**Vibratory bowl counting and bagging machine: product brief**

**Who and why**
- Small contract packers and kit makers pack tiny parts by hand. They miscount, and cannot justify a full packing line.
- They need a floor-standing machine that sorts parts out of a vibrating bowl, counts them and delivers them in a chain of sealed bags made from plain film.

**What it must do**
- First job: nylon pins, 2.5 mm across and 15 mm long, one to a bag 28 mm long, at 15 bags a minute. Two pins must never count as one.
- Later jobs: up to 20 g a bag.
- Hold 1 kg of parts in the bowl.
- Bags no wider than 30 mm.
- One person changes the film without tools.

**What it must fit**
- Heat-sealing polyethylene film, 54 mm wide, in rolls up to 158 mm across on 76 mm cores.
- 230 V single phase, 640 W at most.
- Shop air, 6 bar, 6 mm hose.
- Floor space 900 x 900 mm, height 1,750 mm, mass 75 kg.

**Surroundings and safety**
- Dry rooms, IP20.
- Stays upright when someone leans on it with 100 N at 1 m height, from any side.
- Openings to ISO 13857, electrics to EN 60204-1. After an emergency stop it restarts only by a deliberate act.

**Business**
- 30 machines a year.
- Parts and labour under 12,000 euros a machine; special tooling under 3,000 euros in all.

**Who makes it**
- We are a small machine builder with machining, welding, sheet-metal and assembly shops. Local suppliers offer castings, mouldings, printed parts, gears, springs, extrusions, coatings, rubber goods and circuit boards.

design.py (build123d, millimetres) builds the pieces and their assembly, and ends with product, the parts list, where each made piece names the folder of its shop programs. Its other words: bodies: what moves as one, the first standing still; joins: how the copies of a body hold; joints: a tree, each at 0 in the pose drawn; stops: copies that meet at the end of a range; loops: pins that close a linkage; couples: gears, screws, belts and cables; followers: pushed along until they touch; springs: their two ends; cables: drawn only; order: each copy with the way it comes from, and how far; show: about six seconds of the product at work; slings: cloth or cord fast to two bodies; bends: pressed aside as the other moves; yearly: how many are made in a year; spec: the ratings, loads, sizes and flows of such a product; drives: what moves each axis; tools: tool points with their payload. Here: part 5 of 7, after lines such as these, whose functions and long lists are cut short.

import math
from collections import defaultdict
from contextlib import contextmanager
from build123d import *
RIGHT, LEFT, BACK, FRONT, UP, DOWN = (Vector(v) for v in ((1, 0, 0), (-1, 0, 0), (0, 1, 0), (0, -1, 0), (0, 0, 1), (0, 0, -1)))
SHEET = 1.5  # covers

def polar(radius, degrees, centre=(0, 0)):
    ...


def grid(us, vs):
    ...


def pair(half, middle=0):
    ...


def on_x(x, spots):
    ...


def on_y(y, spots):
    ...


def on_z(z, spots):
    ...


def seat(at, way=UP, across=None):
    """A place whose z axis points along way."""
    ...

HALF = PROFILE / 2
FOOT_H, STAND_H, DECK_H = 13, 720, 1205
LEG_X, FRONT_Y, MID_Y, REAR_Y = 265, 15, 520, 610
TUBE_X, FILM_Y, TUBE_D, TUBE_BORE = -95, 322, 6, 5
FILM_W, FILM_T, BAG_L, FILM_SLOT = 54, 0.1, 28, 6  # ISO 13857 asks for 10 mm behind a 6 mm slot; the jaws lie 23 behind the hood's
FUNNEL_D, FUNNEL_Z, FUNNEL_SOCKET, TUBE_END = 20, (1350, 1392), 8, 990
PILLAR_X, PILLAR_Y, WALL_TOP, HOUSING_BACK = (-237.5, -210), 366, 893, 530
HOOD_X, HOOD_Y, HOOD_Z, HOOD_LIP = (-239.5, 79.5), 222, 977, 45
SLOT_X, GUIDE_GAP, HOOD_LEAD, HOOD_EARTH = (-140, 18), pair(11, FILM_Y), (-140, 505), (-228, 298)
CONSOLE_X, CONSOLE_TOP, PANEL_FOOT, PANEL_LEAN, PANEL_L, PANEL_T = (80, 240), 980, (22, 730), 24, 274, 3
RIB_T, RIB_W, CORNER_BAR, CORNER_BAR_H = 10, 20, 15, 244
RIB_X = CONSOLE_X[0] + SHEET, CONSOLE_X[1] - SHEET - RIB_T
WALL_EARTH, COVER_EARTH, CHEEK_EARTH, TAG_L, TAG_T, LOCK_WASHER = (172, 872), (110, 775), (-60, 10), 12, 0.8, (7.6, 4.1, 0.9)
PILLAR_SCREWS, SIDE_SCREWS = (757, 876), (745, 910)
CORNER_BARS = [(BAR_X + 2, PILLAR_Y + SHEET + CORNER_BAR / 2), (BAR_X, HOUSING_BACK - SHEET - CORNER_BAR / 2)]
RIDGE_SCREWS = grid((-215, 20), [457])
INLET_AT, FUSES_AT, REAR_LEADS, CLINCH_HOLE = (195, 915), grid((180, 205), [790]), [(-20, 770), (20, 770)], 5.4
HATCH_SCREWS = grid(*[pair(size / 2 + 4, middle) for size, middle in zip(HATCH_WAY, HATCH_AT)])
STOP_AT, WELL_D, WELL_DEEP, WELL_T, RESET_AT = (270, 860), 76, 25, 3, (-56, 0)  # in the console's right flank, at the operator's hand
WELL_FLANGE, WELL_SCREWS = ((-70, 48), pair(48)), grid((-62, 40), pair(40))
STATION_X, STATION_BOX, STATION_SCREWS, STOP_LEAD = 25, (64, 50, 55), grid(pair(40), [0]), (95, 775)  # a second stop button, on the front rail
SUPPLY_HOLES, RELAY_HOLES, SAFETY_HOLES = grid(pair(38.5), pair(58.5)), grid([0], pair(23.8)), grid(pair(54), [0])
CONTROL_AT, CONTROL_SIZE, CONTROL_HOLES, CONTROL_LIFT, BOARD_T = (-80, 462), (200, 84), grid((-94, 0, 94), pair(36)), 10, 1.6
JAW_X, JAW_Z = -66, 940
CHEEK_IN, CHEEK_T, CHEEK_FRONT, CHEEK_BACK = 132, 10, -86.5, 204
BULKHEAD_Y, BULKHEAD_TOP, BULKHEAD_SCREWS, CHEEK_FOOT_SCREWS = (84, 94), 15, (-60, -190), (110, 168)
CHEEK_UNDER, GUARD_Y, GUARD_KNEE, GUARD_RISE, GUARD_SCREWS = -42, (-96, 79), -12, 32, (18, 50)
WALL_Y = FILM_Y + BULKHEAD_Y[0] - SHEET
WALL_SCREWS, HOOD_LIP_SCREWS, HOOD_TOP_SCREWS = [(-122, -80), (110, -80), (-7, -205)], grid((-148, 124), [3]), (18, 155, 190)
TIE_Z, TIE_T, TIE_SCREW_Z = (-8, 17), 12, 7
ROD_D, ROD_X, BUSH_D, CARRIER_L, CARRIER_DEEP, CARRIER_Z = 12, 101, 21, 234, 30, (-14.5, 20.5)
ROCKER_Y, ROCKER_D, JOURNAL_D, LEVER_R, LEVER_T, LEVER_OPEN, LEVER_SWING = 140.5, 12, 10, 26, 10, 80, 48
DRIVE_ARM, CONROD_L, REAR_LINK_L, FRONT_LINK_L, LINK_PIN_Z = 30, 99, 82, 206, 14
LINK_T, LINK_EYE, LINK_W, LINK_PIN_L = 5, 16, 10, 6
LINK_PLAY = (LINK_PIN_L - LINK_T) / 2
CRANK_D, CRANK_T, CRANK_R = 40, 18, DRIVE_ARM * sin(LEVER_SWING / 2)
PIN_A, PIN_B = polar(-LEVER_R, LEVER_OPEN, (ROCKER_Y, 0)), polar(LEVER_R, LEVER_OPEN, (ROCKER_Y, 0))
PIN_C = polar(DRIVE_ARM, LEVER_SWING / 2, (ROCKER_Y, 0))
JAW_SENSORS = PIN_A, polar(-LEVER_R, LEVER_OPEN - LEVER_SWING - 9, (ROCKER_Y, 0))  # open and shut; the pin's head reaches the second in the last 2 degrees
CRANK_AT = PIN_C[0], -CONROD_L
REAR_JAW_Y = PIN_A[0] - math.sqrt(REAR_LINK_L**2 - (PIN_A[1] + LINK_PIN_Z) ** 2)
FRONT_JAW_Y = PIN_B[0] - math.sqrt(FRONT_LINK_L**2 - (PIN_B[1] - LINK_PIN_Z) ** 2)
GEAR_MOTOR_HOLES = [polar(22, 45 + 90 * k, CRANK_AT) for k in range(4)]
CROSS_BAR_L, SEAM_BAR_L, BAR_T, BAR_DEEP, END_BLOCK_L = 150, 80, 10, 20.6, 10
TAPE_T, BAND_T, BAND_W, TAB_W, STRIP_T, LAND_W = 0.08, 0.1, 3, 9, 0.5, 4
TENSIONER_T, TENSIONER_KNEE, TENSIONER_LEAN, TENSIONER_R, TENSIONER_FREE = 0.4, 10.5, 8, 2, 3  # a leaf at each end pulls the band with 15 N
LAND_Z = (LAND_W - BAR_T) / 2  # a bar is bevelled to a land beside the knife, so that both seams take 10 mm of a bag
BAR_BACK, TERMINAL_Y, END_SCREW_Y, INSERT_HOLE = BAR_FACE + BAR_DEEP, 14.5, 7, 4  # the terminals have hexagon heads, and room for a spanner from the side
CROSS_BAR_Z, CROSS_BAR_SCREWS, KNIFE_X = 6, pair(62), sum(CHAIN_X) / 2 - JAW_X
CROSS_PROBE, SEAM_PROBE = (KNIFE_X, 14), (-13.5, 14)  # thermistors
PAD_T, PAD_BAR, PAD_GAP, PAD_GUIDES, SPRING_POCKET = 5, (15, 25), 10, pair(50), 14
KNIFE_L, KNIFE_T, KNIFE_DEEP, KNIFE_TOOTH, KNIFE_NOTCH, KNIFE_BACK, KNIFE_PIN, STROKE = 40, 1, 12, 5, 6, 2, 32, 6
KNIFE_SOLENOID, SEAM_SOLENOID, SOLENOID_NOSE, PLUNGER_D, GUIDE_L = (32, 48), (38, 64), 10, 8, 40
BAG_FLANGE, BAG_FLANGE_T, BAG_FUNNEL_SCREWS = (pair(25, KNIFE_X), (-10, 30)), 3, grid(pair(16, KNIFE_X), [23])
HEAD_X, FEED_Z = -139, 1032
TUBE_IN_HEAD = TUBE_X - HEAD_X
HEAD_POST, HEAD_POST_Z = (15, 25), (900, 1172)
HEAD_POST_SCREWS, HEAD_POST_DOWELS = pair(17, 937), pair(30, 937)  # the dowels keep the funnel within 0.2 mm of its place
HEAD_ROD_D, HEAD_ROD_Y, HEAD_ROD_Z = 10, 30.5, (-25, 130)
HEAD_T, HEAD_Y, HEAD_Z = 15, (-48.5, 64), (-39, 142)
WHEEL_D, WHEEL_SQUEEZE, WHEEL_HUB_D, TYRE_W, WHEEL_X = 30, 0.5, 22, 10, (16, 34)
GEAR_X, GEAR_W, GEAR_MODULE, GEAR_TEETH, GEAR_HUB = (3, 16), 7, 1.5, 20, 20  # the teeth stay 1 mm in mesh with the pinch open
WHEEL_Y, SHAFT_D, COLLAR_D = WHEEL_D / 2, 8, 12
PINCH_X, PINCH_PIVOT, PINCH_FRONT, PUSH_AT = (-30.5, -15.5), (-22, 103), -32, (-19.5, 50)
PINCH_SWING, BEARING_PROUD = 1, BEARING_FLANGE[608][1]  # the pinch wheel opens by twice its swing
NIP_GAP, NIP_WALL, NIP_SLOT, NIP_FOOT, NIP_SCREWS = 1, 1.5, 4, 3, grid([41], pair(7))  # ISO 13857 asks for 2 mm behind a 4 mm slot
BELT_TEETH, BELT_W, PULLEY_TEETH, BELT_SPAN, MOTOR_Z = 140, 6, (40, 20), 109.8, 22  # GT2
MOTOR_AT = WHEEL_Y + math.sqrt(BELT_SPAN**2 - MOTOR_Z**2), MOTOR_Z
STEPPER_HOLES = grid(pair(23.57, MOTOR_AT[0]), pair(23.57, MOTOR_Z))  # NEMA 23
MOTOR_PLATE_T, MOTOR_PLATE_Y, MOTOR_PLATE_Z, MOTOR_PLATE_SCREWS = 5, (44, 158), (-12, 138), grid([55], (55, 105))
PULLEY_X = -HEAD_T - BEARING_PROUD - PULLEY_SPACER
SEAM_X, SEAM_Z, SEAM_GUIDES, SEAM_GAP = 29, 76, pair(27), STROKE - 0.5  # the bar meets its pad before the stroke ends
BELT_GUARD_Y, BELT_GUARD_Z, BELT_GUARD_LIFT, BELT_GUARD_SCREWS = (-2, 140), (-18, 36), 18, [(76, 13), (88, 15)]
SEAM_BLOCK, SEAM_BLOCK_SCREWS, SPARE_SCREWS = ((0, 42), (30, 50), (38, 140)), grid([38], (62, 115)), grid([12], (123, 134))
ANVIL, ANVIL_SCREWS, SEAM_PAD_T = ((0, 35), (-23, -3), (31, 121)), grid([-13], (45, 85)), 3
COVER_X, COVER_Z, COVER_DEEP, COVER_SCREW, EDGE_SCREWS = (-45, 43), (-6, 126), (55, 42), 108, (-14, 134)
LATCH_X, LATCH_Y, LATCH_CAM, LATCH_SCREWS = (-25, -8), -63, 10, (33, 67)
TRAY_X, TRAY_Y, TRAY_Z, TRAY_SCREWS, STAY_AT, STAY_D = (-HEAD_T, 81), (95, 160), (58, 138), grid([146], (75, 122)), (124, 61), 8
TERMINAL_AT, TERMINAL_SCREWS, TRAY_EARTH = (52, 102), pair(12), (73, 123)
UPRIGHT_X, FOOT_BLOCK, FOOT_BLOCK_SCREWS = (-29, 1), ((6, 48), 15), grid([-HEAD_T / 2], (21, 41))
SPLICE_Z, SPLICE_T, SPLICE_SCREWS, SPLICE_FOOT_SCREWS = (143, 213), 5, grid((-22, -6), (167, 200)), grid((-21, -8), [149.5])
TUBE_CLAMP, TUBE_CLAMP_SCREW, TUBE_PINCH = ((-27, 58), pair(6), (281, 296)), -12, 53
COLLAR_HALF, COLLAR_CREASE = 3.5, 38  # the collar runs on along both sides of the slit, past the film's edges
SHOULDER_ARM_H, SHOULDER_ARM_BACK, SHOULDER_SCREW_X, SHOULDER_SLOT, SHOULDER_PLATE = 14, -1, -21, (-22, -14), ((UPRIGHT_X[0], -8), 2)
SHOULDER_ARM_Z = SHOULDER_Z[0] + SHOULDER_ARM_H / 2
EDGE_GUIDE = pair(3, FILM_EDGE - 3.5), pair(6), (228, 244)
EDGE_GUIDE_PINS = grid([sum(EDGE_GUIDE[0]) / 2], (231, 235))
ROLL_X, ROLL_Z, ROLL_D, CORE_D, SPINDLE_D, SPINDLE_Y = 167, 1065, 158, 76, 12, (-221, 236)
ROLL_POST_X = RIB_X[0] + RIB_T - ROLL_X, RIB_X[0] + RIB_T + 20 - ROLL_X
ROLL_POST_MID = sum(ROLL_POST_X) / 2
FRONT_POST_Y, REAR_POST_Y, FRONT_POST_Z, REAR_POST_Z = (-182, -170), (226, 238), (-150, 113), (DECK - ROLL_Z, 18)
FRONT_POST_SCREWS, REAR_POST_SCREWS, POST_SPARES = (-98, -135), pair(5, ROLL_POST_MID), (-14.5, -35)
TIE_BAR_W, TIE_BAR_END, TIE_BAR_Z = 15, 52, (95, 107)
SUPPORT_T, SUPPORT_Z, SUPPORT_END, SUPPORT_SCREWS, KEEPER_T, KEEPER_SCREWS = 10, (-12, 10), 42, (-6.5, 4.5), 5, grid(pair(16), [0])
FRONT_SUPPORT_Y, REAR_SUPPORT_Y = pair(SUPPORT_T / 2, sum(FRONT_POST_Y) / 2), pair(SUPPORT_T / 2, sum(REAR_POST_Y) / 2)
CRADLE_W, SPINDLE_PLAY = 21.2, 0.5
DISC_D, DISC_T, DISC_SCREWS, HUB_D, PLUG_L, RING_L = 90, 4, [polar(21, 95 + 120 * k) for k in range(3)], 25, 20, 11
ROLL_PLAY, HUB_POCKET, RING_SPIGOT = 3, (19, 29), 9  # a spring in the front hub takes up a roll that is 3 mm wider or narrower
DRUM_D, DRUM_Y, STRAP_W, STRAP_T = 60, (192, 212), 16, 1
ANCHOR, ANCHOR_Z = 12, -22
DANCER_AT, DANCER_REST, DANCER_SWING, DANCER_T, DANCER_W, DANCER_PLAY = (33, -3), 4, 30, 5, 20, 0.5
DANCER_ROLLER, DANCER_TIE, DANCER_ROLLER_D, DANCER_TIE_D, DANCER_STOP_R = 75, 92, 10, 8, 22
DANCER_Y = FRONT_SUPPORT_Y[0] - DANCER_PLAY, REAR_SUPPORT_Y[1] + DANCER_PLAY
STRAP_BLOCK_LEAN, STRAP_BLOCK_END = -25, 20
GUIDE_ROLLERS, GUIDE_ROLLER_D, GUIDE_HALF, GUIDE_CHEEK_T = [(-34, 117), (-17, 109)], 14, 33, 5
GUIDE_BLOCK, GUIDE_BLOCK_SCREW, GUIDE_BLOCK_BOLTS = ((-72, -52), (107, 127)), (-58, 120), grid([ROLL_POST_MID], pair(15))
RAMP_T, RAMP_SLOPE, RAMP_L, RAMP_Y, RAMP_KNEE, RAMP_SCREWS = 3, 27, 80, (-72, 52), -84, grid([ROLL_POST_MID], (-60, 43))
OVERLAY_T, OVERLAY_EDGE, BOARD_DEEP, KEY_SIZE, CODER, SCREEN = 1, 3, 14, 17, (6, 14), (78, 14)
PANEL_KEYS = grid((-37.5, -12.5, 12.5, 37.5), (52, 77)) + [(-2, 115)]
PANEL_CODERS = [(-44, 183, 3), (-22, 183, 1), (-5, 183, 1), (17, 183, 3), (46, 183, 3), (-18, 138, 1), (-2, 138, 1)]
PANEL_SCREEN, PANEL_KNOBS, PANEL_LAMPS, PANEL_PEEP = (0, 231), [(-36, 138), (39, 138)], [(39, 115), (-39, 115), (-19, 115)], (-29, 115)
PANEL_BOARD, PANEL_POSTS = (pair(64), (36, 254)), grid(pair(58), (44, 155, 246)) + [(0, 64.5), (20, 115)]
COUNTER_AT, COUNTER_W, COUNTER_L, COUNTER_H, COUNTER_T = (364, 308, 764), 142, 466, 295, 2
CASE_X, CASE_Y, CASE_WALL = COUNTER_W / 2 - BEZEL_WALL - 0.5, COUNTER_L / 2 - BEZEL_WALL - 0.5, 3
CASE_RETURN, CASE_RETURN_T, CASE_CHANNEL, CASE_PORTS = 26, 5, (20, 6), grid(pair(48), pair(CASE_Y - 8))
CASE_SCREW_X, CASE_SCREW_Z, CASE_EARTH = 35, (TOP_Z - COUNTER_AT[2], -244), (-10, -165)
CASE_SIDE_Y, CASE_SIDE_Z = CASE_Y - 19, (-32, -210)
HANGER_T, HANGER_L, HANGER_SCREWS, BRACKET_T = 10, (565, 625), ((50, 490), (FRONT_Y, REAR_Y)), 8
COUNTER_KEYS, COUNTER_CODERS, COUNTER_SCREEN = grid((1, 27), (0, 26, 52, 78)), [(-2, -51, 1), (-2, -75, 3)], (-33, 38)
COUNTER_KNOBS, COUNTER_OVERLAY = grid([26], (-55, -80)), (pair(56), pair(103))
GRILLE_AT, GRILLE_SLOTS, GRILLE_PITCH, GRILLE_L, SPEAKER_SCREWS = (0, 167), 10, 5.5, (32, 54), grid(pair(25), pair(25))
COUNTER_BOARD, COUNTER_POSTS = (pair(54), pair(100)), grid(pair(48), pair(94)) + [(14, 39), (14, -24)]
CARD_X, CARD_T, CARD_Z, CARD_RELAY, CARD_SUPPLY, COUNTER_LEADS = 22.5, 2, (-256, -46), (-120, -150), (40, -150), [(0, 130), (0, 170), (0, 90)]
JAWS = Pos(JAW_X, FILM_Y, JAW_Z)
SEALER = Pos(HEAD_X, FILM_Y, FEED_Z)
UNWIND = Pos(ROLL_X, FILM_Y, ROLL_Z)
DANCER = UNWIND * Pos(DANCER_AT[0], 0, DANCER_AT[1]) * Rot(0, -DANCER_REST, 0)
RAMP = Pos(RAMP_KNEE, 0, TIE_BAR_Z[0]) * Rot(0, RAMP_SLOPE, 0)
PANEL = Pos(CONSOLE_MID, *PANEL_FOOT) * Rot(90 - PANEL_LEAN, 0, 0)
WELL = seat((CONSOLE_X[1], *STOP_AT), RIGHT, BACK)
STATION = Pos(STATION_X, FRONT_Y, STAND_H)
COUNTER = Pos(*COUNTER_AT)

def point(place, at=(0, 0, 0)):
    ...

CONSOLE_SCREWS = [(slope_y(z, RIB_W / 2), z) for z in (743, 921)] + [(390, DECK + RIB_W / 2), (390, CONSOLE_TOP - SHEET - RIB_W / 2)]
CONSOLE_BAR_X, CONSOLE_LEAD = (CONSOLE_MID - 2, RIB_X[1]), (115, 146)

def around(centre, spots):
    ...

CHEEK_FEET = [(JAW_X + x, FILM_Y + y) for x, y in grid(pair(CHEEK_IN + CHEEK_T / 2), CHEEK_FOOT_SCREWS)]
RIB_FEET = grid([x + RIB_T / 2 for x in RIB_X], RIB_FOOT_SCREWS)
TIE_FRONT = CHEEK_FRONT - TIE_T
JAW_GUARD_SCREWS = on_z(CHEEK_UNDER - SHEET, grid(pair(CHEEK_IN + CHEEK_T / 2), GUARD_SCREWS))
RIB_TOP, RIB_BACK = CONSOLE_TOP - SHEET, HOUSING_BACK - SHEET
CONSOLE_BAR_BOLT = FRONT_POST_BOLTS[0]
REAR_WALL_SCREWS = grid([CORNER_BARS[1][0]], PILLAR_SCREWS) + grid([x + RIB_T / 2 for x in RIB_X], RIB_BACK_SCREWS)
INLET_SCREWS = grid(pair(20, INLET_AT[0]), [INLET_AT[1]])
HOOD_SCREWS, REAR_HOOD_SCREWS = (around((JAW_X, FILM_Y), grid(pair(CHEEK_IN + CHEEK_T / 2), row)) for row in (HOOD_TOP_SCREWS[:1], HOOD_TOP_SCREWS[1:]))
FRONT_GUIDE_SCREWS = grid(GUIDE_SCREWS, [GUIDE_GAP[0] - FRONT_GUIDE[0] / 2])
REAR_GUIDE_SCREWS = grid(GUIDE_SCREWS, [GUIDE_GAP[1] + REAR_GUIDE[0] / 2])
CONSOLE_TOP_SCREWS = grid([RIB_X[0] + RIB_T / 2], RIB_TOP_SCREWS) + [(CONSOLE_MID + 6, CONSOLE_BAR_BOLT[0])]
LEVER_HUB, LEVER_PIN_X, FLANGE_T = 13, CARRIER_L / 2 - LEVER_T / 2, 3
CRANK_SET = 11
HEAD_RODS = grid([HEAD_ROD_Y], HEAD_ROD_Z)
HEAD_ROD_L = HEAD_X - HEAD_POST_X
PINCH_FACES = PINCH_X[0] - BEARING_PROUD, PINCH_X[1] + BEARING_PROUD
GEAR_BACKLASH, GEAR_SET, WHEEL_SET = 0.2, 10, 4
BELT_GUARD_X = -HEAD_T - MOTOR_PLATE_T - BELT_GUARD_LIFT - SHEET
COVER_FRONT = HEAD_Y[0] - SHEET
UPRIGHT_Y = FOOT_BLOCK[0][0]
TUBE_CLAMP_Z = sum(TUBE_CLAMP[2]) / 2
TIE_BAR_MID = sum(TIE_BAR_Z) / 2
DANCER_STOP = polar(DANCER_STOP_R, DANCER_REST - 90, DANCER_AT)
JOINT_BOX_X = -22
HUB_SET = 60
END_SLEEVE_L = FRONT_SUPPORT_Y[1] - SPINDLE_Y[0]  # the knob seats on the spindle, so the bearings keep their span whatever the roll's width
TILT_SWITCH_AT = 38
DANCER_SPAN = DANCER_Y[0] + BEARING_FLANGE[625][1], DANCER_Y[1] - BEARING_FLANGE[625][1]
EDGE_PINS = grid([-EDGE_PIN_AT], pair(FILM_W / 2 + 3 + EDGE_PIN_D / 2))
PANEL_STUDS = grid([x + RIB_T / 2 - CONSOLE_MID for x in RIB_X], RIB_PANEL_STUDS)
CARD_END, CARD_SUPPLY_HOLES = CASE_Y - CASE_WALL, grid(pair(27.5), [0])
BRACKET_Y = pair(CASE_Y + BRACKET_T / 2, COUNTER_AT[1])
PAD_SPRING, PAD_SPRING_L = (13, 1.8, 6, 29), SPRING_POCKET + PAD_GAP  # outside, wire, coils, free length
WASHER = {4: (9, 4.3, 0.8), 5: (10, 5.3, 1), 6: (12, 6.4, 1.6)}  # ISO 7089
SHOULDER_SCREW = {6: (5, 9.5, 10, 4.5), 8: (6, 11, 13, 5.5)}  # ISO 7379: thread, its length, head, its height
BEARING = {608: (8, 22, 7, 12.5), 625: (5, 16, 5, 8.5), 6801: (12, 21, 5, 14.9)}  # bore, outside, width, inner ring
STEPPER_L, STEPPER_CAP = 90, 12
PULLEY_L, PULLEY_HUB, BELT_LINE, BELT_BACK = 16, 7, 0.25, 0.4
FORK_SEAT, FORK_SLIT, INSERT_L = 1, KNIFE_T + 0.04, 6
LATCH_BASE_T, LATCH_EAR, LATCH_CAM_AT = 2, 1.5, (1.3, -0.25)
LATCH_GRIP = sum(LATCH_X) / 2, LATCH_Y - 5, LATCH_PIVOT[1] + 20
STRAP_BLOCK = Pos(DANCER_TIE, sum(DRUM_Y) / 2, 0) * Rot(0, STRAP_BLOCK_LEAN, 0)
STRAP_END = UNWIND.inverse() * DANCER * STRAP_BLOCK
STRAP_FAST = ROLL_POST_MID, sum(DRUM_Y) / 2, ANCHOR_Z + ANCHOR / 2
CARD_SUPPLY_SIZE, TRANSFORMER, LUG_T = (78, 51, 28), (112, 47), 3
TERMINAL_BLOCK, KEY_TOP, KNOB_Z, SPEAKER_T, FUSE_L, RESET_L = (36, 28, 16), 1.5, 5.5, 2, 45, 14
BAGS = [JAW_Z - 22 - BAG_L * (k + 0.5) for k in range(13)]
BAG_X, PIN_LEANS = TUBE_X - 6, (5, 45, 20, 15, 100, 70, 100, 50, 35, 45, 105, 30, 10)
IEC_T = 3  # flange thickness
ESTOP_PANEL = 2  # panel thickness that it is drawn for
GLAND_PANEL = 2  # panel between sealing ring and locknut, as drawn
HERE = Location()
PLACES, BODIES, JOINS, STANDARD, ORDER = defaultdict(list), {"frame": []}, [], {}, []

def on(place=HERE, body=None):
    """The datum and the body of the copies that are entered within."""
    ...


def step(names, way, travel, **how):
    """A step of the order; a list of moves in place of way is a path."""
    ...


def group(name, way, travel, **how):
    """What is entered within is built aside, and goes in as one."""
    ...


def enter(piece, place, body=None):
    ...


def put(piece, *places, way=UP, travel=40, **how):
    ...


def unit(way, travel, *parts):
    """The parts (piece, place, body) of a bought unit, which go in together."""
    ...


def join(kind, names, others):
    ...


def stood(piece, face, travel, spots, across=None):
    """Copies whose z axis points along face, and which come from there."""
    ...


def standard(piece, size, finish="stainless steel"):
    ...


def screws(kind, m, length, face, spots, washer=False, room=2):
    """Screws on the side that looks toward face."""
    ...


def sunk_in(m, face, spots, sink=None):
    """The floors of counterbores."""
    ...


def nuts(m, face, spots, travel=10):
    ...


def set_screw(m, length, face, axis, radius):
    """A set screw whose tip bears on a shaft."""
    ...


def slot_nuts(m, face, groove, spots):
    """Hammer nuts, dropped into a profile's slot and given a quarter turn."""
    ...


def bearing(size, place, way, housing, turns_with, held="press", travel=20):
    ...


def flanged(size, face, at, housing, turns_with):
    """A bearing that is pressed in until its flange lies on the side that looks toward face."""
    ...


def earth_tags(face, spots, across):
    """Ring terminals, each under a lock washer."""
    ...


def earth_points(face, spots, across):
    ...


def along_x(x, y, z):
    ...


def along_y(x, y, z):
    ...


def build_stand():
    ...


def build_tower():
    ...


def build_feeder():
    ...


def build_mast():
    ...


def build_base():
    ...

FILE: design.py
TERMINAL_X = END_BLOCK_L + TENSIONER_T + BAND_T


def heater(kind, length, band, probe=None):
    """A seal bar with its insulation, band springs, band and tape; its face looks toward -y."""
    bar_name = put(f"{kind} bar")
    join("glue", put(f"{kind} strip", Pos(0, TAPE_T + BAND_T, LAND_Z), way=FRONT), bar_name)
    for turn in (0, 180):
        with on(Rot(0, turn, 0) * Pos(length / 2, 0, 0)):
            end = put("End block", way=RIGHT)
            join("press", stood("Terminal insert", RIGHT, 10, [(END_BLOCK_L, TERMINAL_Y, 0)]), end)
            screws("Cap screw", 3, 12, RIGHT, sunk_in(3, RIGHT, [(END_BLOCK_L, END_SCREW_Y, 0)]))
            put("Band spring", way=RIGHT, travel=10)
    put(band, way=DOWN, travel=15)
    for face in (LEFT, RIGHT):
        screws("Hex screw", 3, 6, face, [(face.X * (length / 2 + TERMINAL_X), TERMINAL_Y, 0)])
    join("glue", put(f"{kind} tape", way=FRONT), bar_name)
    if probe:
        put("Thermistor", Pos(*probe, BAR_T / 2), travel=10)
        screws("Button screw", 3, 6, UP, on_z(BAR_T / 2 + TAG_T, [probe]))


SEAL_Y, PAD_Y = REAR_JAW_Y - CARRIER_DEEP / 2 - BAR_BACK, FRONT_JAW_Y + CARRIER_DEEP / 2 + PAD_GAP
LINK_SEAT, CRANK_X = CARRIER_L / 2 + WASHER[5][2], CARRIER_L / 2 - LEVER_T
LINK_X, CONROD_X = LINK_SEAT + LINK_PLAY, CRANK_X - LINK_PLAY - LINK_T
SENSOR_FACE = LINK_SEAT + LINK_PIN_L + SHOULDER_SCREW[6][3] + 1
LINK_ENDS = {"front": (PIN_B, (FRONT_JAW_Y, LINK_PIN_Z)), "rear": (PIN_A, (REAR_JAW_Y, -LINK_PIN_Z))}
CRANK_PIN, SIDES = (CRANK_AT[0], CRANK_AT[1] + CRANK_R), {"left": LEFT, "right": RIGHT}


def ball_bushes(carrier_name, y):
    join("glue", stood("Ball bush", BACK, 35, on_y(y - CARRIER_DEEP / 2, grid(pair(ROD_X), [0]))), carrier_name)


def linked(piece, body, x, start, end, way):
    """A link with its two bushes, between two spots (y, z)."""
    with on(body=body), group(body, way, 12), on(seat((x, *start), RIGHT, Vector(0, *end) - Vector(0, *start))):
        name = put(piece)
        join("press", put("Bush 6x10x5", HERE, Pos(math.dist(start, end), 0, 0)), name)


def link_pin(body, face, x, at):
    with on(body=body):
        stood("Shoulder screw 6x6", face, 17, [(x, *at)])


def outer_pin(body, side, at):
    """A link's pin, whose shoulder stands on a washer."""
    with on(body=body):
        put(standard("Washer M5", "ISO7089 M5"), seat((side.X * CARRIER_L / 2, *at), side), travel=15)
    link_pin(body, side, side.X * LINK_SEAT, at)

def build_jaws():
    back, outside = REAR_JAW_Y + CARRIER_DEEP / 2, CHEEK_IN + CHEEK_T
    put("Bulkhead")
    put("Guide rod", *[along_y(x, TIE_FRONT + 0.5, 0) for x in pair(ROD_X)], way=FRONT)
    for x in pair(ROD_X):
        set_screw(5, 8, UP, (x, sum(BULKHEAD_Y) / 2, 0), ROD_D / 2)
    with on(body="rear jaw"), group("rear jaw", FRONT, 180):
        ball_bushes(put("Rear carrier", Pos(0, REAR_JAW_Y, 0) * Rot(0, 180, 0)), REAR_JAW_Y)
        nose = seat((KNIFE_X, back, 0), FRONT, RIGHT)
        fork = unit(BACK, 30, ("Knife solenoid", nose), ("Knife plunger", nose, "knife"))[1:]
        with on(Pos(KNIFE_X, SEAL_Y, 0), "knife"):
            join("clamp", put("Knife", Pos(0, KNIFE_BACK, 0), way=FRONT), fork)
            screws("Button screw", 3, 8, UP, [(0, KNIFE_PIN, PLUNGER_D / 2 - FORK_SEAT)], room=15)
        for name, turn, probe in (("Upper", 0, CROSS_PROBE), ("Lower", 180, None)):
            with on(Rot(0, turn, 0) * Pos(0, SEAL_Y, CROSS_BAR_Z)), group(f"{name.lower()} cross heater", UP, 20):
                heater("Cross", CROSS_BAR_L, f"{name} cross band", probe)
        screws("Cap screw", 4, 40, BACK, on_y(back, grid(CROSS_BAR_SCREWS, pair(CROSS_BAR_Z))))
    with on(body="front jaw"), group("front jaw", FRONT, 80):
        name, guides = put("Front carrier", Pos(0, FRONT_JAW_Y, 0)), grid(PAD_GUIDES, [0])
        ball_bushes(name, FRONT_JAW_Y)
        join("press", put("Bush 8x12x16", *[seat(at, BACK) for at in on_y(FRONT_JAW_Y - CARRIER_DEEP / 2, guides)], way=FRONT), name)
        stood("Pad spring", BACK, 20, on_y(PAD_Y - PAD_SPRING_L, guides))
        with on(body="pad"):
            name = put("Pad bar", Pos(0, PAD_Y, 0), way=BACK)
            stood("Shoulder screw 8x40", FRONT, 55, on_y(PAD_Y, guides))
            join("glue", put("Cross pad", *[Pos(0, PAD_Y + PAD_BAR[0], z) for z in pair(CROSS_BAR_Z + LAND_Z)], way=BACK), name)
    for jaw, (start, end) in LINK_ENDS.items():
        for name, side in SIDES.items():
            linked(f"{jaw.title()} link", f"{name} {jaw} link", min(side.X * LINK_X, side.X * (LINK_X + LINK_T)), start, end, side)
            outer_pin(f"{jaw} jaw", side, end)
    with on(body="rocker"), group("rocker", BACK, 60), on(seat((0, ROCKER_Y, 0), RIGHT, (0, *polar(1, LEVER_OPEN)))):
        shaft = put("Rocker shaft")
        for way in (UP, DOWN):
            lever = put("Lever", Pos(way * LEVER_PIN_X), way=way)
            join("press", stood(standard("Dowel 4x24", "ISO2338 4x24"), BACK, 30, [(0, -12, way.Z * LEVER_PIN_X)]), shaft)
    for side in SIDES.values():
        for start, _ in LINK_ENDS.values():
            outer_pin("rocker", side, start)
    for name, side in SIDES.items():
        with group(f"{name} cheek", side, 40):
            plate = put(f"{name.title()} cheek", Pos(min(side.X * CHEEK_IN, side.X * outside), 0, 0))
            join("press", put("Flanged bush", seat((side.X * CHEEK_IN, ROCKER_Y, 0), -side), way=-side), plate)
        screws("Button screw", 5, 20, side, on_x(side.X * outside, grid([sum(BULKHEAD_Y) / 2], BULKHEAD_SCREWS)))
    put("Jaw tie", way=FRONT)
    screws("Cap screw", 5, 16, FRONT, sunk_in(5, FRONT, on_y(TIE_FRONT, grid(pair(CHEEK_IN + CHEEK_T / 2), [TIE_SCREW_Z]))))


def build_jaw_drive():
    outside = CHEEK_IN + CHEEK_T
    flange = seat((outside, *CRANK_AT), LEFT, DOWN)
    unit(RIGHT, 200, ("Jaw gearbox", flange), ("Jaw motor", flange), ("Jaw gearbox shaft", flange, "crank"))
    screws("Cap screw", 5, 16, LEFT, on_x(CHEEK_IN, GEAR_MOTOR_HOLES))
    with on(body="crank"):
        put("Crank", seat((CRANK_X, *CRANK_AT), RIGHT, UP), way=LEFT)
        put(standard("Set screw M5x12", "ISO4026 M5x12", "blackened steel"), seat((CRANK_X + CRANK_SET, CRANK_AT[0], CRANK_AT[1] - 17), DOWN), way=[DOWN * 20, BACK * 100])
    linked("Conrod", "conrod", CONROD_X, CRANK_PIN, PIN_C, LEFT)
    link_pin("crank", LEFT, CRANK_X, CRANK_PIN)
    link_pin("rocker", LEFT, CRANK_X, PIN_C)
    for piece, at in zip(("Home sensor", "Shut sensor"), JAW_SENSORS):
        stood(piece, RIGHT, 20, [(SENSOR_FACE, *at)])
        stood(standard("Thin nut M8x1", "ISO4035 M8x1"), RIGHT, 20, [(outside, *at)])


def keyboard(name, posts, keys, coders, screen, knobs, thick, turn=0, lamps=(), studs=()):
    """A panel with its standoffs, pots and board."""
    panel = put(name)
    join("press", put(standard("Standoff M3x14", "STANDOFF M3x14"), *[seat(at, DOWN) for at in on_z(0, posts)], travel=20), panel)
    if studs:
        join("press", put(standard("Clinch stud M3x30", "STUD M3x30"), *[seat(at, DOWN) for at in on_z(0, studs)], travel=35), panel)
    bodies = [f"knob {len(PLACES['Pot']) + k + 1}" for k in range(len(knobs))]
    for at, body in zip(knobs, bodies):
        unit(DOWN, 25, ("Pot", Pos(*at, -thick)), ("Pot shaft", Pos(*at, -thick), body))
    stood("Pot nut", UP, 20, on_z(0, knobs))
    with on(Pos(0, 0, -BOARD_DEEP)), group(f"{name.lower()} electronics", DOWN, 25):
        card = put(f"{name.split()[0]} board", Pos(0, 0, -BOARD_T))
        join("solder", put("Key", *[Pos(*at) for at in keys]), card)
        for size in (1, 3):
            join("solder", put(f"Coding switch {size}", *[Pos(x, y) * Rot(0, 0, turn) for x, y, digits in coders if digits == size]), card)
        join("solder", put("Display", Pos(*screen) * Rot(0, 0, turn)), card)
        if lamps:
            join("solder", put("Lamp", *[Pos(*at) for at in lamps]), card)
    screws("Button screw", 3, 6, DOWN, on_z(-BOARD_DEEP - BOARD_T, posts))
    return panel, list(zip(knobs, bodies))


def face_up(overlay, panel, knobs, thick):
    join("glue", put(overlay), panel)
    for at, body in knobs:
        with on(Pos(*at, KNOB_Z - thick), body):
            join("press", put("Knob", travel=20), [BODIES[body][0]])


def grommets(panel, face, spots, host):
    join("snap", stood(f"Grommet {panel}", face, 10, spots), host)


def glands(panel, face, spots):
    for at in spots:
        unit(face, 10, *[(f"Gland {name}", seat(at, face)) for name in ("body", "seal", "dome nut")])
        put("Gland locknut", seat(at, face) * Pos(0, 0, GLAND_PANEL - panel), way=-face, travel=10)


def clinch_nuts(face, spots, host):
    join("press", stood(standard("Clinch nut M4", "CLINCH M4"), face, 5, spots), host)


def earth_stud(face, at, across):
    """A screw through a cover, with a tag, a lock washer and a nut behind it."""
    screws("Button screw", 4, 8, face, [at])
    nuts(4, -face, earth_tags(-face, [Vector(at) - face * SHEET], across))


def build_stop_well():
    with group("stop well", UP, 90):
        put("Stop well")
        stop = Pos(0, 0, -WELL_DEEP)
        unit(UP, 50, ("Stop button", stop), ("Stop button head", stop))
        put("Stop button nut", stop * Pos(0, 0, ESTOP_PANEL - WELL_T), way=DOWN)
        put("Stop button contacts", stop, way=DOWN)
        put("Reset button", Pos(*RESET_AT), way=DOWN, travel=15)
        put("Reset button nut", Pos(*RESET_AT, WELL_T), travel=15)
    screws("Button screw", 4, 8, UP, on_z(WELL_T, WELL_SCREWS))


def build_hood():
    earth_points(LEFT, [point(JAWS, (-CHEEK_IN - CHEEK_T, *CHEEK_EARTH))], BACK)
    with group("hood", FRONT, 200):
        put("Hood")
        put("Front film guide", Pos(0, FRONT_GUIDE_SCREWS[0][1], HOOD_Z))
        put("Rear film guide", Pos(0, REAR_GUIDE_SCREWS[0][1], HOOD_Z))
        screws("Button screw", 3, 5, DOWN, on_z(HOOD_Z - SHEET, FRONT_GUIDE_SCREWS + REAR_GUIDE_SCREWS))
        earth_stud(UP, (*HOOD_EARTH, HOOD_Z), BACK)
    screws("Button screw", 4, 8, UP, on_z(HOOD_Z, HOOD_SCREWS))
    screws("Button screw", 4, 8, FRONT, [(JAW_X + x, HOOD_Y, JAW_Z + z) for x, z in HOOD_LIP_SCREWS])


def build_housing():
    with on(JAWS), group("jaws", UP, 60):
        build_jaws()
    screws("Cap screw", 5, 16, DOWN, on_z(STAND_H, CHEEK_FEET))
    put("Front wall", way=FRONT)
    screws("Button screw", 4, 8, FRONT, [(JAW_X + x, WALL_Y, JAW_Z + z) for x, z in WALL_SCREWS])
    with group("left rib", UP, 270):
        put("Left rib", Pos(RIB_X[0], 0, 0))
        grommets(SHEET, LEFT, on_x(CONSOLE_X[0], [STOP_LEAD]), put("Console side", way=LEFT))
        screws("Button screw", 4, 8, LEFT, on_x(CONSOLE_X[0], CONSOLE_SCREWS))
    put("Right rib", Pos(RIB_X[1], 0, 0), way=RIGHT)
    screws("Cap screw", 5, 16, DOWN, on_z(STAND_H, RIB_FEET))
    with on(JAWS):
        build_jaw_drive()
    put("Console bar")
    screws("Cap screw", 5, 60, LEFT, sunk_in(5, LEFT, [(CONSOLE_BAR_X[0], *CONSOLE_BAR_BOLT)], 18))
    with on(UNWIND):
        put("Front roll post")
        screws("Cap screw", 5, 20, RIGHT, sunk_in(5, RIGHT, on_x(ROLL_POST_X[1], grid([sum(FRONT_POST_Y) / 2], FRONT_POST_SCREWS)), 8))
    put("Left cover", way=(LEFT + FRONT).normalized(), travel=20)
    screws("Button screw", 4, 8, FRONT, on_y(PILLAR_Y, grid([CORNER_BARS[0][0]], PILLAR_SCREWS)))
    screws("Button screw", 4, 8, LEFT, on_x(PILLAR_X[0], grid([CORNER_BARS[1][1]], SIDE_SCREWS)))
    with group("rear wall", BACK, 60):
        wall = put("Rear wall")
        clinch_nuts(FRONT, on_y(RIB_BACK, HATCH_SCREWS), wall)
        inlet = seat((INLET_AT[0], HOUSING_BACK, INLET_AT[1]), BACK, LEFT)
        unit(BACK, 35, ("Mains inlet", inlet), ("Mains switch", inlet))
        screws("Sunk screw", 3, 10, BACK, on_y(HOUSING_BACK + IEC_T + 0.2, INLET_SCREWS))
        nuts(3, FRONT, on_y(RIB_BACK, INLET_SCREWS))
        stood("Fuse holder", BACK, 50, on_y(HOUSING_BACK, FUSES_AT))
        stood("Fuse holder nut", FRONT, 50, on_y(RIB_BACK, FUSES_AT))
        grommets(SHEET, BACK, on_y(HOUSING_BACK, REAR_LEADS[:1]), wall)
        glands(SHEET, BACK, on_y(HOUSING_BACK, REAR_LEADS[1:]))
        earth_stud(BACK, (WALL_EARTH[0], HOUSING_BACK, WALL_EARTH[1]), UP)
    screws("Button screw", 4, 8, BACK, on_y(HOUSING_BACK, REAR_WALL_SCREWS))
    put("Hatch", way=BACK)
    screws("Button screw", 4, 8, BACK, on_y(HOUSING_BACK + SHEET, HATCH_SCREWS))
    with group("rear hood", UP, 60):
        hood = put("Rear hood")
        put("Hood ridge")
        screws("Button screw", 4, 8, UP, on_z(HOOD_Z + SHEET, RIDGE_SCREWS))
        nuts(4, DOWN, on_z(HOOD_Z - SHEET, RIDGE_SCREWS))
        grommets(SHEET, UP, on_z(HOOD_Z, [HOOD_LEAD]), hood)
    screws("Button screw", 4, 8, UP, on_z(HOOD_Z, REAR_HOOD_SCREWS))
    with on(JAWS):
        with group("jaw guard", [DOWN * 3, FRONT * 190], 0):
            put("Jaw guard")
            put("Bag funnel", Pos(0, 0, CHEEK_UNDER))
            screws("Button screw", 4, 10, DOWN, on_z(CHEEK_UNDER - SHEET, BAG_FUNNEL_SCREWS))
            nuts(4, UP, on_z(CHEEK_UNDER + BAG_FLANGE_T, BAG_FUNNEL_SCREWS))
        screws("Button screw", 4, 8, DOWN, JAW_GUARD_SCREWS)
    with on(PANEL):
        with group("panel", UP, 40):
            panel, knobs = keyboard("Panel", PANEL_POSTS, PANEL_KEYS, PANEL_CODERS, PANEL_SCREEN, PANEL_KNOBS, PANEL_T, lamps=PANEL_LAMPS, studs=PANEL_STUDS)
            face_up("Panel overlay", panel, knobs, PANEL_T)
        nuts(3, DOWN, on_z(-PANEL_T - RIB_W, PANEL_STUDS))
    with group("console cover", [BACK * 17, RIGHT * 35, BACK * 500], 0):
        clinch_nuts(LEFT, on_x(CONSOLE_X[1] - SHEET, around(STOP_AT, WELL_SCREWS)), put("Console cover"))
        earth_stud(RIGHT, (CONSOLE_X[1], *COVER_EARTH), BACK)
    screws("Button screw", 4, 8, UP, on_z(CONSOLE_TOP, CONSOLE_TOP_SCREWS))
    screws("Button screw", 4, 8, RIGHT, on_x(CONSOLE_X[1], CONSOLE_SCREWS))
    with on(STATION):
        slot_nuts(4, UP, RIGHT, on_z(0, STATION_SCREWS))
        unit(UP, 60, ("Front stop", HERE), ("Front stop head", Pos(0, 0, STATION_BOX[2])))
        screws("Button screw", 4, 10, UP, on_z(LUG_T, STATION_SCREWS))
    with on(WELL):
        build_stop_well()


SEAM = Pos(SEAM_X, SEAM_GAP, SEAM_Z) * Rot(0, 90, 0)
BELT_X = PULLEY_X - (PULLEY_L - PULLEY_HUB) / 2


def feed_wheel(y, turn):
    """A gear, a hub and its tyre on the shaft at y."""
    with on(seat((0, y, 0), RIGHT, (0, *polar(1, turn)))):
        put("Feed gear", Pos(0, 0, GEAR_X[0]))
        set_screw(4, 6, RIGHT, (0, 0, GEAR_X[0] + GEAR_SET), SHAFT_D / 2 - 0.01)
        hub = put("Wheel hub", Pos(0, 0, WHEEL_X[0]))
        set_screw(4, 6, RIGHT, (0, 0, WHEEL_X[0] + WHEEL_SET), SHAFT_D / 2 - 0.01)
        join("glue", put("Tyre", Pos(0, 0, WHEEL_X[1] - TYRE_W), travel=15), hub)


def borne_shaft(piece, y, housing, faces, body):
    """A shaft in two F608 bearings, so pressed that no force passes through their balls.

    The right one goes onto the bare shaft by its inner ring, and with it into the housing by its flange. The left one goes in last, under
    a flat sleeve on both its rings, while a stepped cup backs the shaft's collar and the right one's flange.
    """
    places = [seat((x + face.X * BEARING_PROUD, y, 0), -face) for x, face in zip(faces, (LEFT, RIGHT))]
    left, right = [(enter("Bearing 608 outer ring", place), enter("Bearing 608 inner ring", place, body)) for place in places]
    with on(body=body), group(piece.lower(), RIGHT, 45):
        shaft = put(piece, along_x(0, y, 0), way=RIGHT)
        step(right, LEFT, 45)
    step(left, LEFT, 30)
    for outer, inner in left, right:
        join("press", [outer], housing)
        join("press", [inner], shaft)
    return shaft


def pulley(teeth, y, z):
    put(f"Pulley {teeth}", along_x(PULLEY_X - PULLEY_L, y, z), way=LEFT, travel=20)
    set_screw(4, 4, BACK, (PULLEY_X - PULLEY_L + PULLEY_HUB / 2, y, z), SHAFT_D / 2)


def build_head():
    middle, left = -HEAD_T / 2, -HEAD_T - MOTOR_PLATE_T
    plate = put("Head plate")
    borne_shaft("Feed shaft", WHEEL_Y, plate, (-HEAD_T, 0), "feed wheel")
    with on(body="feed wheel"):
        feed_wheel(WHEEL_Y, 90)
        put("Spacer 8x12x4", along_x(PULLEY_X, WHEEL_Y, 0), way=LEFT, travel=25)
        pulley(PULLEY_TEETH[0], WHEEL_Y, 0)
    with on(body="pinch arm"), group("pinch arm", LEFT, 60):
        arm = put("Pinch arm")
        join("press", put("Bush 8x12x12", along_x(PINCH_X[1] - 12, *PINCH_PIVOT), way=RIGHT), arm)
        shaft = borne_shaft("Pinch shaft", -WHEEL_Y, arm, PINCH_X, "pinch wheel")
        with on(body="pinch wheel"):
            join("snap", put(standard("E-clip 6", "DIN6799 6", "blackened steel"), along_x(PINCH_FACES[0] - 0.75, -WHEEL_Y, 0), way=FRONT, travel=12), shaft)
        nuts(4, FRONT, on_y(PINCH_FRONT, [PUSH_AT]))
        push = screws("Cap screw", 4, 30, FRONT, on_y(LATCH_Y + LATCH_CAM + 4, [PUSH_AT]))
    stood("Shoulder screw 8x16", LEFT, 30, on_x(-HEAD_T, [PINCH_PIVOT]))
    with on(body="pinch wheel"):
        feed_wheel(-WHEEL_Y, 90 + 180 / GEAR_TEETH)
    put("Nip guard", way=RIGHT)
    screws("Black cap screw", 4, 10, RIGHT, on_x(NIP_FOOT, NIP_SCREWS))
    with group("feed motor", LEFT, 100):
        put("Motor plate")
        flange = seat((-HEAD_T, *MOTOR_AT), LEFT, BACK)
        unit(RIGHT, 30, ("Stepper", flange), ("Stepper cap", flange * Pos(0, 0, -STEPPER_L)), ("Stepper shaft", flange, "stepper rotor"))
        screws("Cap screw", 5, 10, LEFT, on_x(left, STEPPER_HOLES))
        with on(body="stepper rotor"):
            pulley(PULLEY_TEETH[1], *MOTOR_AT)
    screws("Cap screw", 5, 16, LEFT, on_x(left, MOTOR_PLATE_SCREWS), washer=True)
    put("Feed belt", Pos(BELT_X, 0, 0), way=None, in_place="wound")  # slipped over the pulleys while the motor plate is slid forward
    stood("Spacer 4x8x18", LEFT, 25, on_x(left, BELT_GUARD_SCREWS))
    put("Belt guard", way=LEFT, travel=25)
    screws("Button screw", 4, 25, LEFT, on_x(BELT_GUARD_X, BELT_GUARD_SCREWS))
    with group("seam sealer", RIGHT, 50):
        back, guides = SEAM_BLOCK[1][1], [(SEAM_X, SEAM_Z + z) for z in SEAM_GUIDES]
        name = put("Seam block")
        for piece, at in zip(("Relieved bush", "Bush 8x12x20"), on_y(SEAM_BLOCK[1][0], guides)):
            join("press", stood(piece, BACK, 25, [at]), name)
        screws("Black cap screw", 4, 8, FRONT, on_y(SEAM_BLOCK[1][0], SPARE_SCREWS))
        nose = seat((SEAM_X, back, SEAM_Z), FRONT, RIGHT)
        unit(BACK, 35, ("Seam solenoid", nose), ("Seam plunger", nose, "seam plunger"))
        stood("Seam spring", BACK, 20, on_y(back, guides))
        with on(body="seam bar"):
            with on(SEAM), group("seam heater", FRONT, 15):
                heater("Seam", SEAM_BAR_L, "Seam band", SEAM_PROBE)
            stood("Shoulder screw 8x40", BACK, 55, on_y(SEAM_GAP + BAR_BACK, guides))
    screws("Cap screw", 5, 25, LEFT, on_x(-HEAD_T, SEAM_BLOCK_SCREWS))
    with group("anvil", RIGHT, 50):
        name = put("Anvil")
        join("glue", put("Seam pad", SEAM * Pos(0, -SEAM_GAP - SEAM_PAD_T, LAND_Z), way=BACK), name)
    screws("Cap screw", 5, 40, RIGHT, sunk_in(5, RIGHT, on_x(ANVIL[0][1], ANVIL_SCREWS)))
    with group("terminal tray", BACK, 80):
        put("Terminal tray")
        stood("Terminal block", FRONT, 20, on_y(TRAY_Y[1] - SHEET, [TERMINAL_AT]), RIGHT)
        screws("Button screw", 3, 8, BACK, [(TERMINAL_AT[0] + x, TRAY_Y[1], TERMINAL_AT[1]) for x in TERMINAL_SCREWS])
        earth_points(FRONT, on_y(TRAY_Y[1] - SHEET, [TRAY_EARTH]), LEFT)
        nuts(4, BACK, on_y(TRAY_Y[1], [TRAY_EARTH]))
        put("Tray stay", along_x(TRAY_X[0], *STAY_AT), way=FRONT)
        screws("Button screw", 4, 8, RIGHT, on_x(TRAY_X[1], [STAY_AT]))
    screws("Button screw", 4, 6, RIGHT, on_x(TRAY_X[0] + SHEET, TRAY_SCREWS))
    screws("Cap screw", 4, 12, LEFT, on_x(left, [STAY_AT]))
    put("Head cover", way=FRONT, travel=60)
    screws("Button screw", 4, 8, FRONT, [(middle, COVER_FRONT, COVER_SCREW)], washer=True)
    unit(FRONT, 20, ("Latch base", HERE), ("Latch lever", HERE, "latch"), ("Latch grip", Pos(*LATCH_GRIP), "latch"))
    screws("Button screw", 4, 12, FRONT, on_y(COVER_FRONT - LATCH_BASE_T, grid([middle], LATCH_SCREWS)))
    screws("Cap screw", 5, 10, FRONT, on_y(HEAD_Y[0], grid([middle], EDGE_SCREWS)), washer=True)
    rods = put("Head rod", *[along_x(-HEAD_ROD_L, *at) for at in HEAD_RODS], way=LEFT)
    for (y, z), face, length in zip(HEAD_RODS, (DOWN, UP), (8, 6)):
        set_screw(5, length, face, (middle, y, z), HEAD_ROD_D / 2 - 0.01)
    return push

def build_former():
    top = HEAD_Z[1] + FOOT_BLOCK[1]
    put("Foot block")
    screws("Cap screw", 5, 25, UP, on_z(top, FOOT_BLOCK_SCREWS))
    put("Splice plate", way=FRONT)
    put("Upright")
    screws("Button screw", 4, 12, FRONT, on_y(UPRIGHT_Y - SPLICE_T, SPLICE_SCREWS + SPLICE_FOOT_SCREWS))
    clamp = put("Tube clamp", way=FRONT)
    screws("Button screw", 5, 20, FRONT, [(TUBE_CLAMP_SCREW, TUBE_CLAMP[1][0], TUBE_CLAMP_Z)], washer=True)
    put("Spacer 5x10x7", along_y(SHOULDER_SCREW_X, SHOULDER_ARM_BACK, SHOULDER_ARM_Z), way=FRONT)
    with group("shoulder", FRONT, 40):
        shoulder = put("Shoulder")
        put("Edge guide")
        join("press", put(standard("Dowel 2x12", "ISO2338 2x12"), *[along_y(*at) for at in on_y(EDGE_GUIDE[1][0], EDGE_GUIDE_PINS)], way=FRONT, travel=15), shoulder)
    put("Shoulder plate", way=FRONT)
    screws("Button screw", 5, 20, FRONT, [(SHOULDER_SCREW_X, -COLLAR_HALF - SHOULDER_PLATE[1], SHOULDER_ARM_Z)], washer=True)
    with group("fill tube", UP, 360):
        tube = put("Fill tube", Pos(TUBE_IN_HEAD, 0, TUBE_END - FEED_Z))
        join("braze", put("Funnel", Pos(TUBE_IN_HEAD, 0, FUNNEL_Z[0] - FEED_Z)), tube)
    join("clamp", tube, clamp)
    screws("Button screw", 4, 12, FRONT, [(TUBE_PINCH, TUBE_CLAMP[1][0], TUBE_CLAMP_Z)])


def build_sealer():
    inside = HEAD_POST[0] + CHEEK_T - HEAD_ROD_L
    join("press", stood(standard("Dowel 6x24", "ISO2338 6x24"), LEFT, 15, [(inside, HEAD_ROD_Y, z - FEED_Z) for z in HEAD_POST_DOWELS]), ["Left cheek-1"])
    put("Head post", Pos(-HEAD_ROD_L, HEAD_ROD_Y, 0), way=LEFT)
    screws("Cap screw", 6, 16, LEFT, sunk_in(6, LEFT, [(-HEAD_ROD_L, HEAD_ROD_Y, z - FEED_Z) for z in HEAD_POST_SCREWS]))
    with group("head", RIGHT, 25):
        push = build_head()
    for y, z in HEAD_RODS:
        set_screw(5, 6, BACK, (HEAD_POST[0] / 2 - HEAD_ROD_L, y, z), HEAD_ROD_D / 2 - 0.01)
    build_former()
    return push[0]


def roll_hub(way):
    with on(seat(way * (FILM_W / 2), way, RIGHT if way == FRONT else LEFT)):
        with group(f"{'front' if way == FRONT else 'rear'} hub", UP, 260):
            put("Roll hub")
            put("Side disc", travel=140)
            screws("Sunk screw", 4, 12, UP, on_z(DISC_T, DISC_SCREWS))
        if way == BACK:  # this hub keeps the film's line
            set_screw(5, 6, FRONT, (0, 0, HUB_SET), SPINDLE_D / 2)


def build_roll(cradles):
    """The spindle lifts out of its cradles. Its knob holds sleeve, bearing and ring, and from the ring a spring presses hub and roll against the rear hub, so a roll is changed without tools."""
    spindle = put("Spindle", along_y(0, SPINDLE_Y[0], 0))
    roll_hub(BACK)
    put("Film roll", along_y(0, -FILM_W / 2, 0), way=FRONT, travel=260)
    roll_hub(FRONT)
    put("Brake drum", along_y(0, DRUM_Y[0], 0), way=BACK, travel=70)
    set_screw(5, 6, UP, (0, DRUM_Y[0] - 6, 0), SPINDLE_D / 2)
    put("Roll spring", along_y(0, FRONT_SUPPORT_Y[1] + KEEPER_T + RING_L + RING_SPIGOT, 0), way=FRONT, travel=100)
    put("Lock ring", along_y(0, FRONT_SUPPORT_Y[1] + KEEPER_T, 0), way=FRONT, travel=80)
    for cradle, way, y in zip(cradles, (FRONT, BACK), (FRONT_SUPPORT_Y[1], REAR_SUPPORT_Y[0] - KEEPER_T - SPINDLE_PLAY)):
        with on(body="frame"):
            inner = bearing(6801, along_y(0, y, 0), way, [cradle], "roll", "rests", 70)
    join("press", inner, spindle)  # the rear ring is bonded to the h6 bar
    stood("End sleeve", FRONT, 60, [(0, FRONT_SUPPORT_Y[1], 0)])
    stood("Spindle knob", FRONT, 15, [(0, FRONT_SUPPORT_Y[1] - END_SLEEVE_L, 0)])


def build_dancer():
    faces = (FRONT, DANCER_Y[0] - DANCER_T, "Front dancer arm"), (BACK, DANCER_Y[1], "Rear dancer arm")
    for face, y, piece in faces:
        with group(piece.lower(), face, 20):
            flanged(625, -face, (DANCER_ROLLER, DANCER_Y[face == BACK], 0), put(piece, Pos(0, y, 0)), "dancer roller")
        with on(body="frame"):
            stood("Shoulder screw 8x6", face, 20, [(0, FRONT_SUPPORT_Y[0] if face == FRONT else REAR_SUPPORT_Y[1], 0)])
    with group("dancer tie", RIGHT, 30):
        put("Dancer tie", along_y(DANCER_TIE, DANCER_Y[0], 0))
        with on(STRAP_BLOCK):
            put("Strap block", way=BACK, travel=60)
            set_screw(4, 6, DOWN, (0, 0, 0), DANCER_TIE_D / 2)
    with on(body="dancer roller"):
        put("Dancer roller", along_y(DANCER_ROLLER, DANCER_SPAN[0] + WASHER[5][2], 0))
        put(standard("Washer M5", "ISO7089 M5"), *[along_y(DANCER_ROLLER, y, 0) for y in (DANCER_SPAN[0], DANCER_SPAN[1] - WASHER[5][2])])
    for (face, *_), y, inner in zip(faces, DANCER_Y, DANCER_SPAN):
        screws("Button screw", 4, 16, face, [(DANCER_TIE, y + face.Y * DANCER_T, 0)])
        with on(body="dancer roller"):
            screws("Cap screw", 5, 16, face, [(DANCER_ROLLER, inner + face.Y * BEARING[625][2], 0)])
    stood("Tilt switch", BACK, 15, [(TILT_SWITCH_AT, DANCER_Y[0], 0)], RIGHT)
    screws("Cap screw", 3, 12, BACK, [(TILT_SWITCH_AT, DANCER_Y[0] + 8, 0)])


def build_unwind():
    put("Rear roll post", way=BACK, travel=20)
    screws("Cap screw", 5, 16, DOWN, on_z(STAND_H - ROLL_Z, grid(REAR_POST_SCREWS, [sum(REAR_POST_Y) / 2])))
    for piece, span in (("Front support", FRONT_SUPPORT_Y), ("Rear support", REAR_SUPPORT_Y)):
        put(piece, way=RIGHT)
        screws("Cap screw", 4, 30, LEFT, on_x(ROLL_POST_X[0], grid([sum(span) / 2], SUPPORT_SCREWS)))
    joint = JOINT_BOX_X - 6, sum(FRONT_SUPPORT_Y) / 2
    stood("Cable joint", DOWN, 10, on_z(SUPPORT_Z[0], [joint]), RIGHT)
    screws("Button screw", 3, 10, DOWN, on_z(SUPPORT_Z[0] - 6, [joint]))
    screws("Button screw", 4, 8, LEFT, on_x(ROLL_POST_X[0], grid([sum(FRONT_POST_Y) / 2], POST_SPARES)))
    cradles = put("Bearing plate", Pos(0, FRONT_SUPPORT_Y[1], 0), Pos(0, REAR_SUPPORT_Y[0] - KEEPER_T, 0))
    screws("Button screw", 5, 16, FRONT, on_y(FRONT_SUPPORT_Y[0], KEEPER_SCREWS), washer=True)
    screws("Button screw", 5, 16, BACK, on_y(REAR_SUPPORT_Y[1], KEEPER_SCREWS), washer=True)
    with on(body="roll"), group("roll", UP, 100):
        build_roll(cradles)
    with on(UNWIND.inverse() * DANCER, "dancer"):
        build_dancer()
    stop = stood("Shoulder screw 6x6", BACK, 20, on_y(REAR_SUPPORT_Y[1], [DANCER_STOP]))
    put("Strap anchor", Pos(ROLL_POST_MID, 0, ANCHOR_Z), way=LEFT)
    screws("Cap screw", 5, 20, BACK, [(ROLL_POST_MID, REAR_POST_Y[1], ANCHOR_Z)])
    put("Brake strap", travel=20)
    stood("Thumb screw", UP, 12, [Vector(STRAP_FAST) + UP * STRAP_T])
    with on(STRAP_END, "dancer"):
        nuts(4, RIGHT, [(STRAP_BLOCK_END + STRAP_T, 0, 0)])
        screws("Button screw", 4, 20, RIGHT, [(STRAP_BLOCK_END + 12, 0, 0)])
    with group("film guide", UP, 60):
        put("Tie bar")
        put("Ramp", way=DOWN)
        screws("Button screw", 4, 20, UP, on_z(TIE_BAR_Z[1], RAMP_SCREWS))
        nuts(4, DOWN, on_z(TIE_BAR_Z[0] - RAMP_T, RAMP_SCREWS))
        put("Guide block")
        screws("Cap screw", 4, 25, DOWN, on_z(TIE_BAR_Z[0] - RAMP_T, GUIDE_BLOCK_BOLTS))
        with on(RAMP):
            stood("Edge pin", UP, 20, on_z(0, EDGE_PINS))
            screws("Button screw", 5, 12, DOWN, on_z(-RAMP_T, EDGE_PINS))
        for name, face, y in (("front", FRONT, -GUIDE_HALF - GUIDE_CHEEK_T), ("rear", BACK, GUIDE_HALF)):
            with group(f"{name} guide cheek", face, 20):
                plate = put("Guide cheek", Pos(0, y, 0))
                for k, (x, z) in enumerate(GUIDE_ROLLERS, 1):
                    join("press", flanged(625, -face, (x, face.Y * GUIDE_HALF, z), plate, f"guide roller {k}"), [f"Guide roller-{k}"])
            screws("Button screw", 4, 12, face, on_y(face.Y * (GUIDE_HALF + GUIDE_CHEEK_T), [GUIDE_BLOCK_SCREW]))
            for k, (x, z) in enumerate(GUIDE_ROLLERS if face == FRONT else [], 1):
                with on(body=f"guide roller {k}"):
                    put("Guide roller", along_y(x, 0, z), way=BACK, travel=15)
    screws("Cap screw", 6, 20, FRONT, sunk_in(6, FRONT, [(ROLL_POST_MID, FRONT_POST_Y[0], TIE_BAR_MID)]))
    return stop[0]


def build_counter():
    face, seats = LEG_X + HALF, [COUNTER_AT[2] + z for z in CASE_SCREW_Z]
    for name, z, spots, groove in zip(("Upper", "Lower"), seats, HANGER_SCREWS, (BACK, UP)):
        with on(Pos(face, 0, z)):
            slot_nuts(6, RIGHT, groove, on_x(0, grid(spots, [0])))
            with group(f"{name.lower()} hanger", RIGHT, 20):
                put(f"{name} hanger")
                put("Counter bracket", *[Pos(HANGER_T, y, 0) * Rot(turn, 0, 0) for y, turn in zip(BRACKET_Y, (0, 180))], way=RIGHT)
                screws("Sunk screw", 4, 20, LEFT, on_x(0, grid(BRACKET_Y, pair(8))))
            screws("Sunk screw", 6, 16, RIGHT, on_x(HANGER_T, grid(spots, [0])))
    with on(COUNTER):
        put("Case end", *[Rot(0, 0, turn) * Pos(0, -CASE_Y, 0) for turn in (0, 180)], way=RIGHT, travel=80)
        with group("counter card", UP, 260):
            put("Card")
            stood("Bowl controller", LEFT, 25, on_x(CARD_X, [CARD_RELAY]), UP)
            screws("Button screw", 4, 10, LEFT, on_x(CARD_X - LUG_T, around(CARD_RELAY, RELAY_HOLES)))
            nuts(4, RIGHT, on_x(CARD_X + CARD_T, around(CARD_RELAY, RELAY_HOLES)))
            stood("Counter supply", LEFT, 20, on_x(CARD_X, [CARD_SUPPLY]), BACK)
            screws("Button screw", 3, 4, RIGHT, on_x(CARD_X + CARD_T, around(CARD_SUPPLY, CARD_SUPPLY_HOLES)))
        for end in (FRONT, BACK):
            screws("Sunk screw", 4, 16, end, on_y(end.Y * (CASE_Y + BRACKET_T), grid([-CASE_SCREW_X], CASE_SCREW_Z)))
            nuts(4, -end, on_y(end.Y * CARD_END, grid([-CASE_SCREW_X], CASE_SCREW_Z)))
            screws("Button screw", 4, 10, end, on_y(end.Y * CASE_Y, grid([CASE_SCREW_X], CASE_SCREW_Z)))
            nuts(4, -end, on_y(end.Y * (CARD_END - CARD_T), grid([CASE_SCREW_X], CASE_SCREW_Z)))
        screws("Button screw", 4, 10, FRONT, on_y(CASE_CHANNEL[1] - CASE_Y, [CASE_EARTH]), washer=True)
        nuts(4, BACK, earth_tags(BACK, on_y(CASE_CHANNEL[1] - CARD_END, [CASE_EARTH]), UP))
        for turn, way in ((180, UP), (0, RIGHT)):
            with on(Rot(0, 0, turn)):
                put("Case side", way=way, travel=300 if way == UP else 20)
                screws("Button screw", 4, 6, RIGHT, on_x(CASE_X, grid(pair(CASE_SIDE_Y), CASE_SIDE_Z)))
        with on(Pos(0, 0, -COUNTER_H) * Rot(0, 180, 0)):
            put("Bezel")
            with group("counter floor", UP, 40):
                grommets(COUNTER_T, UP, on_z(0, COUNTER_LEADS[:1]), put("Counter floor"))
                glands(COUNTER_T, UP, on_z(0, COUNTER_LEADS[1:]))
            screws("Button screw", 4, 16, UP, on_z(0, CASE_PORTS))
        put("Bezel")
        with group("counter top", UP, 40):
            panel, knobs = keyboard("Counter panel", COUNTER_POSTS, COUNTER_KEYS, COUNTER_CODERS, COUNTER_SCREEN, COUNTER_KNOBS, COUNTER_T, turn=90)
            with on(Pos(*GRILLE_AT)):
                put("Speaker", Pos(0, 0, -COUNTER_T), way=DOWN)
                screws("Button screw", 3, 8, UP, on_z(0, SPEAKER_SCREWS))
                nuts(3, DOWN, on_z(-COUNTER_T - SPEAKER_T, SPEAKER_SCREWS))
            face_up("Counter overlay", panel, knobs, COUNTER_T)
        screws("Button screw", 4, 16, UP, on_z(0, CASE_PORTS), room=40)


def thread_film():
    put("Film web", UNWIND, way=None, in_place="threaded")
    put("Counted pin", *[Pos(BAG_X, FILM_Y, z) * Rot(0, 90 - lean, 0) for z, lean in zip(BAGS, PIN_LEANS)], way=DOWN)  # they drop in through the fill tube
    put("Bag chain", Pos(0, FILM_Y, 0), way=None, in_place="wound")  # the machine folds and seals it in place


build_stand()
build_base()
build_housing()
with on(SEALER):
    PUSH_SCREW = build_sealer()
build_hood()
with on(UNWIND):
    DANCER_STOP_PIN = build_unwind()
build_tower()
build_feeder()
build_mast()
build_counter()
thread_film()


def copies(piece, shape):
    return [place * shape for place in PLACES[piece]]
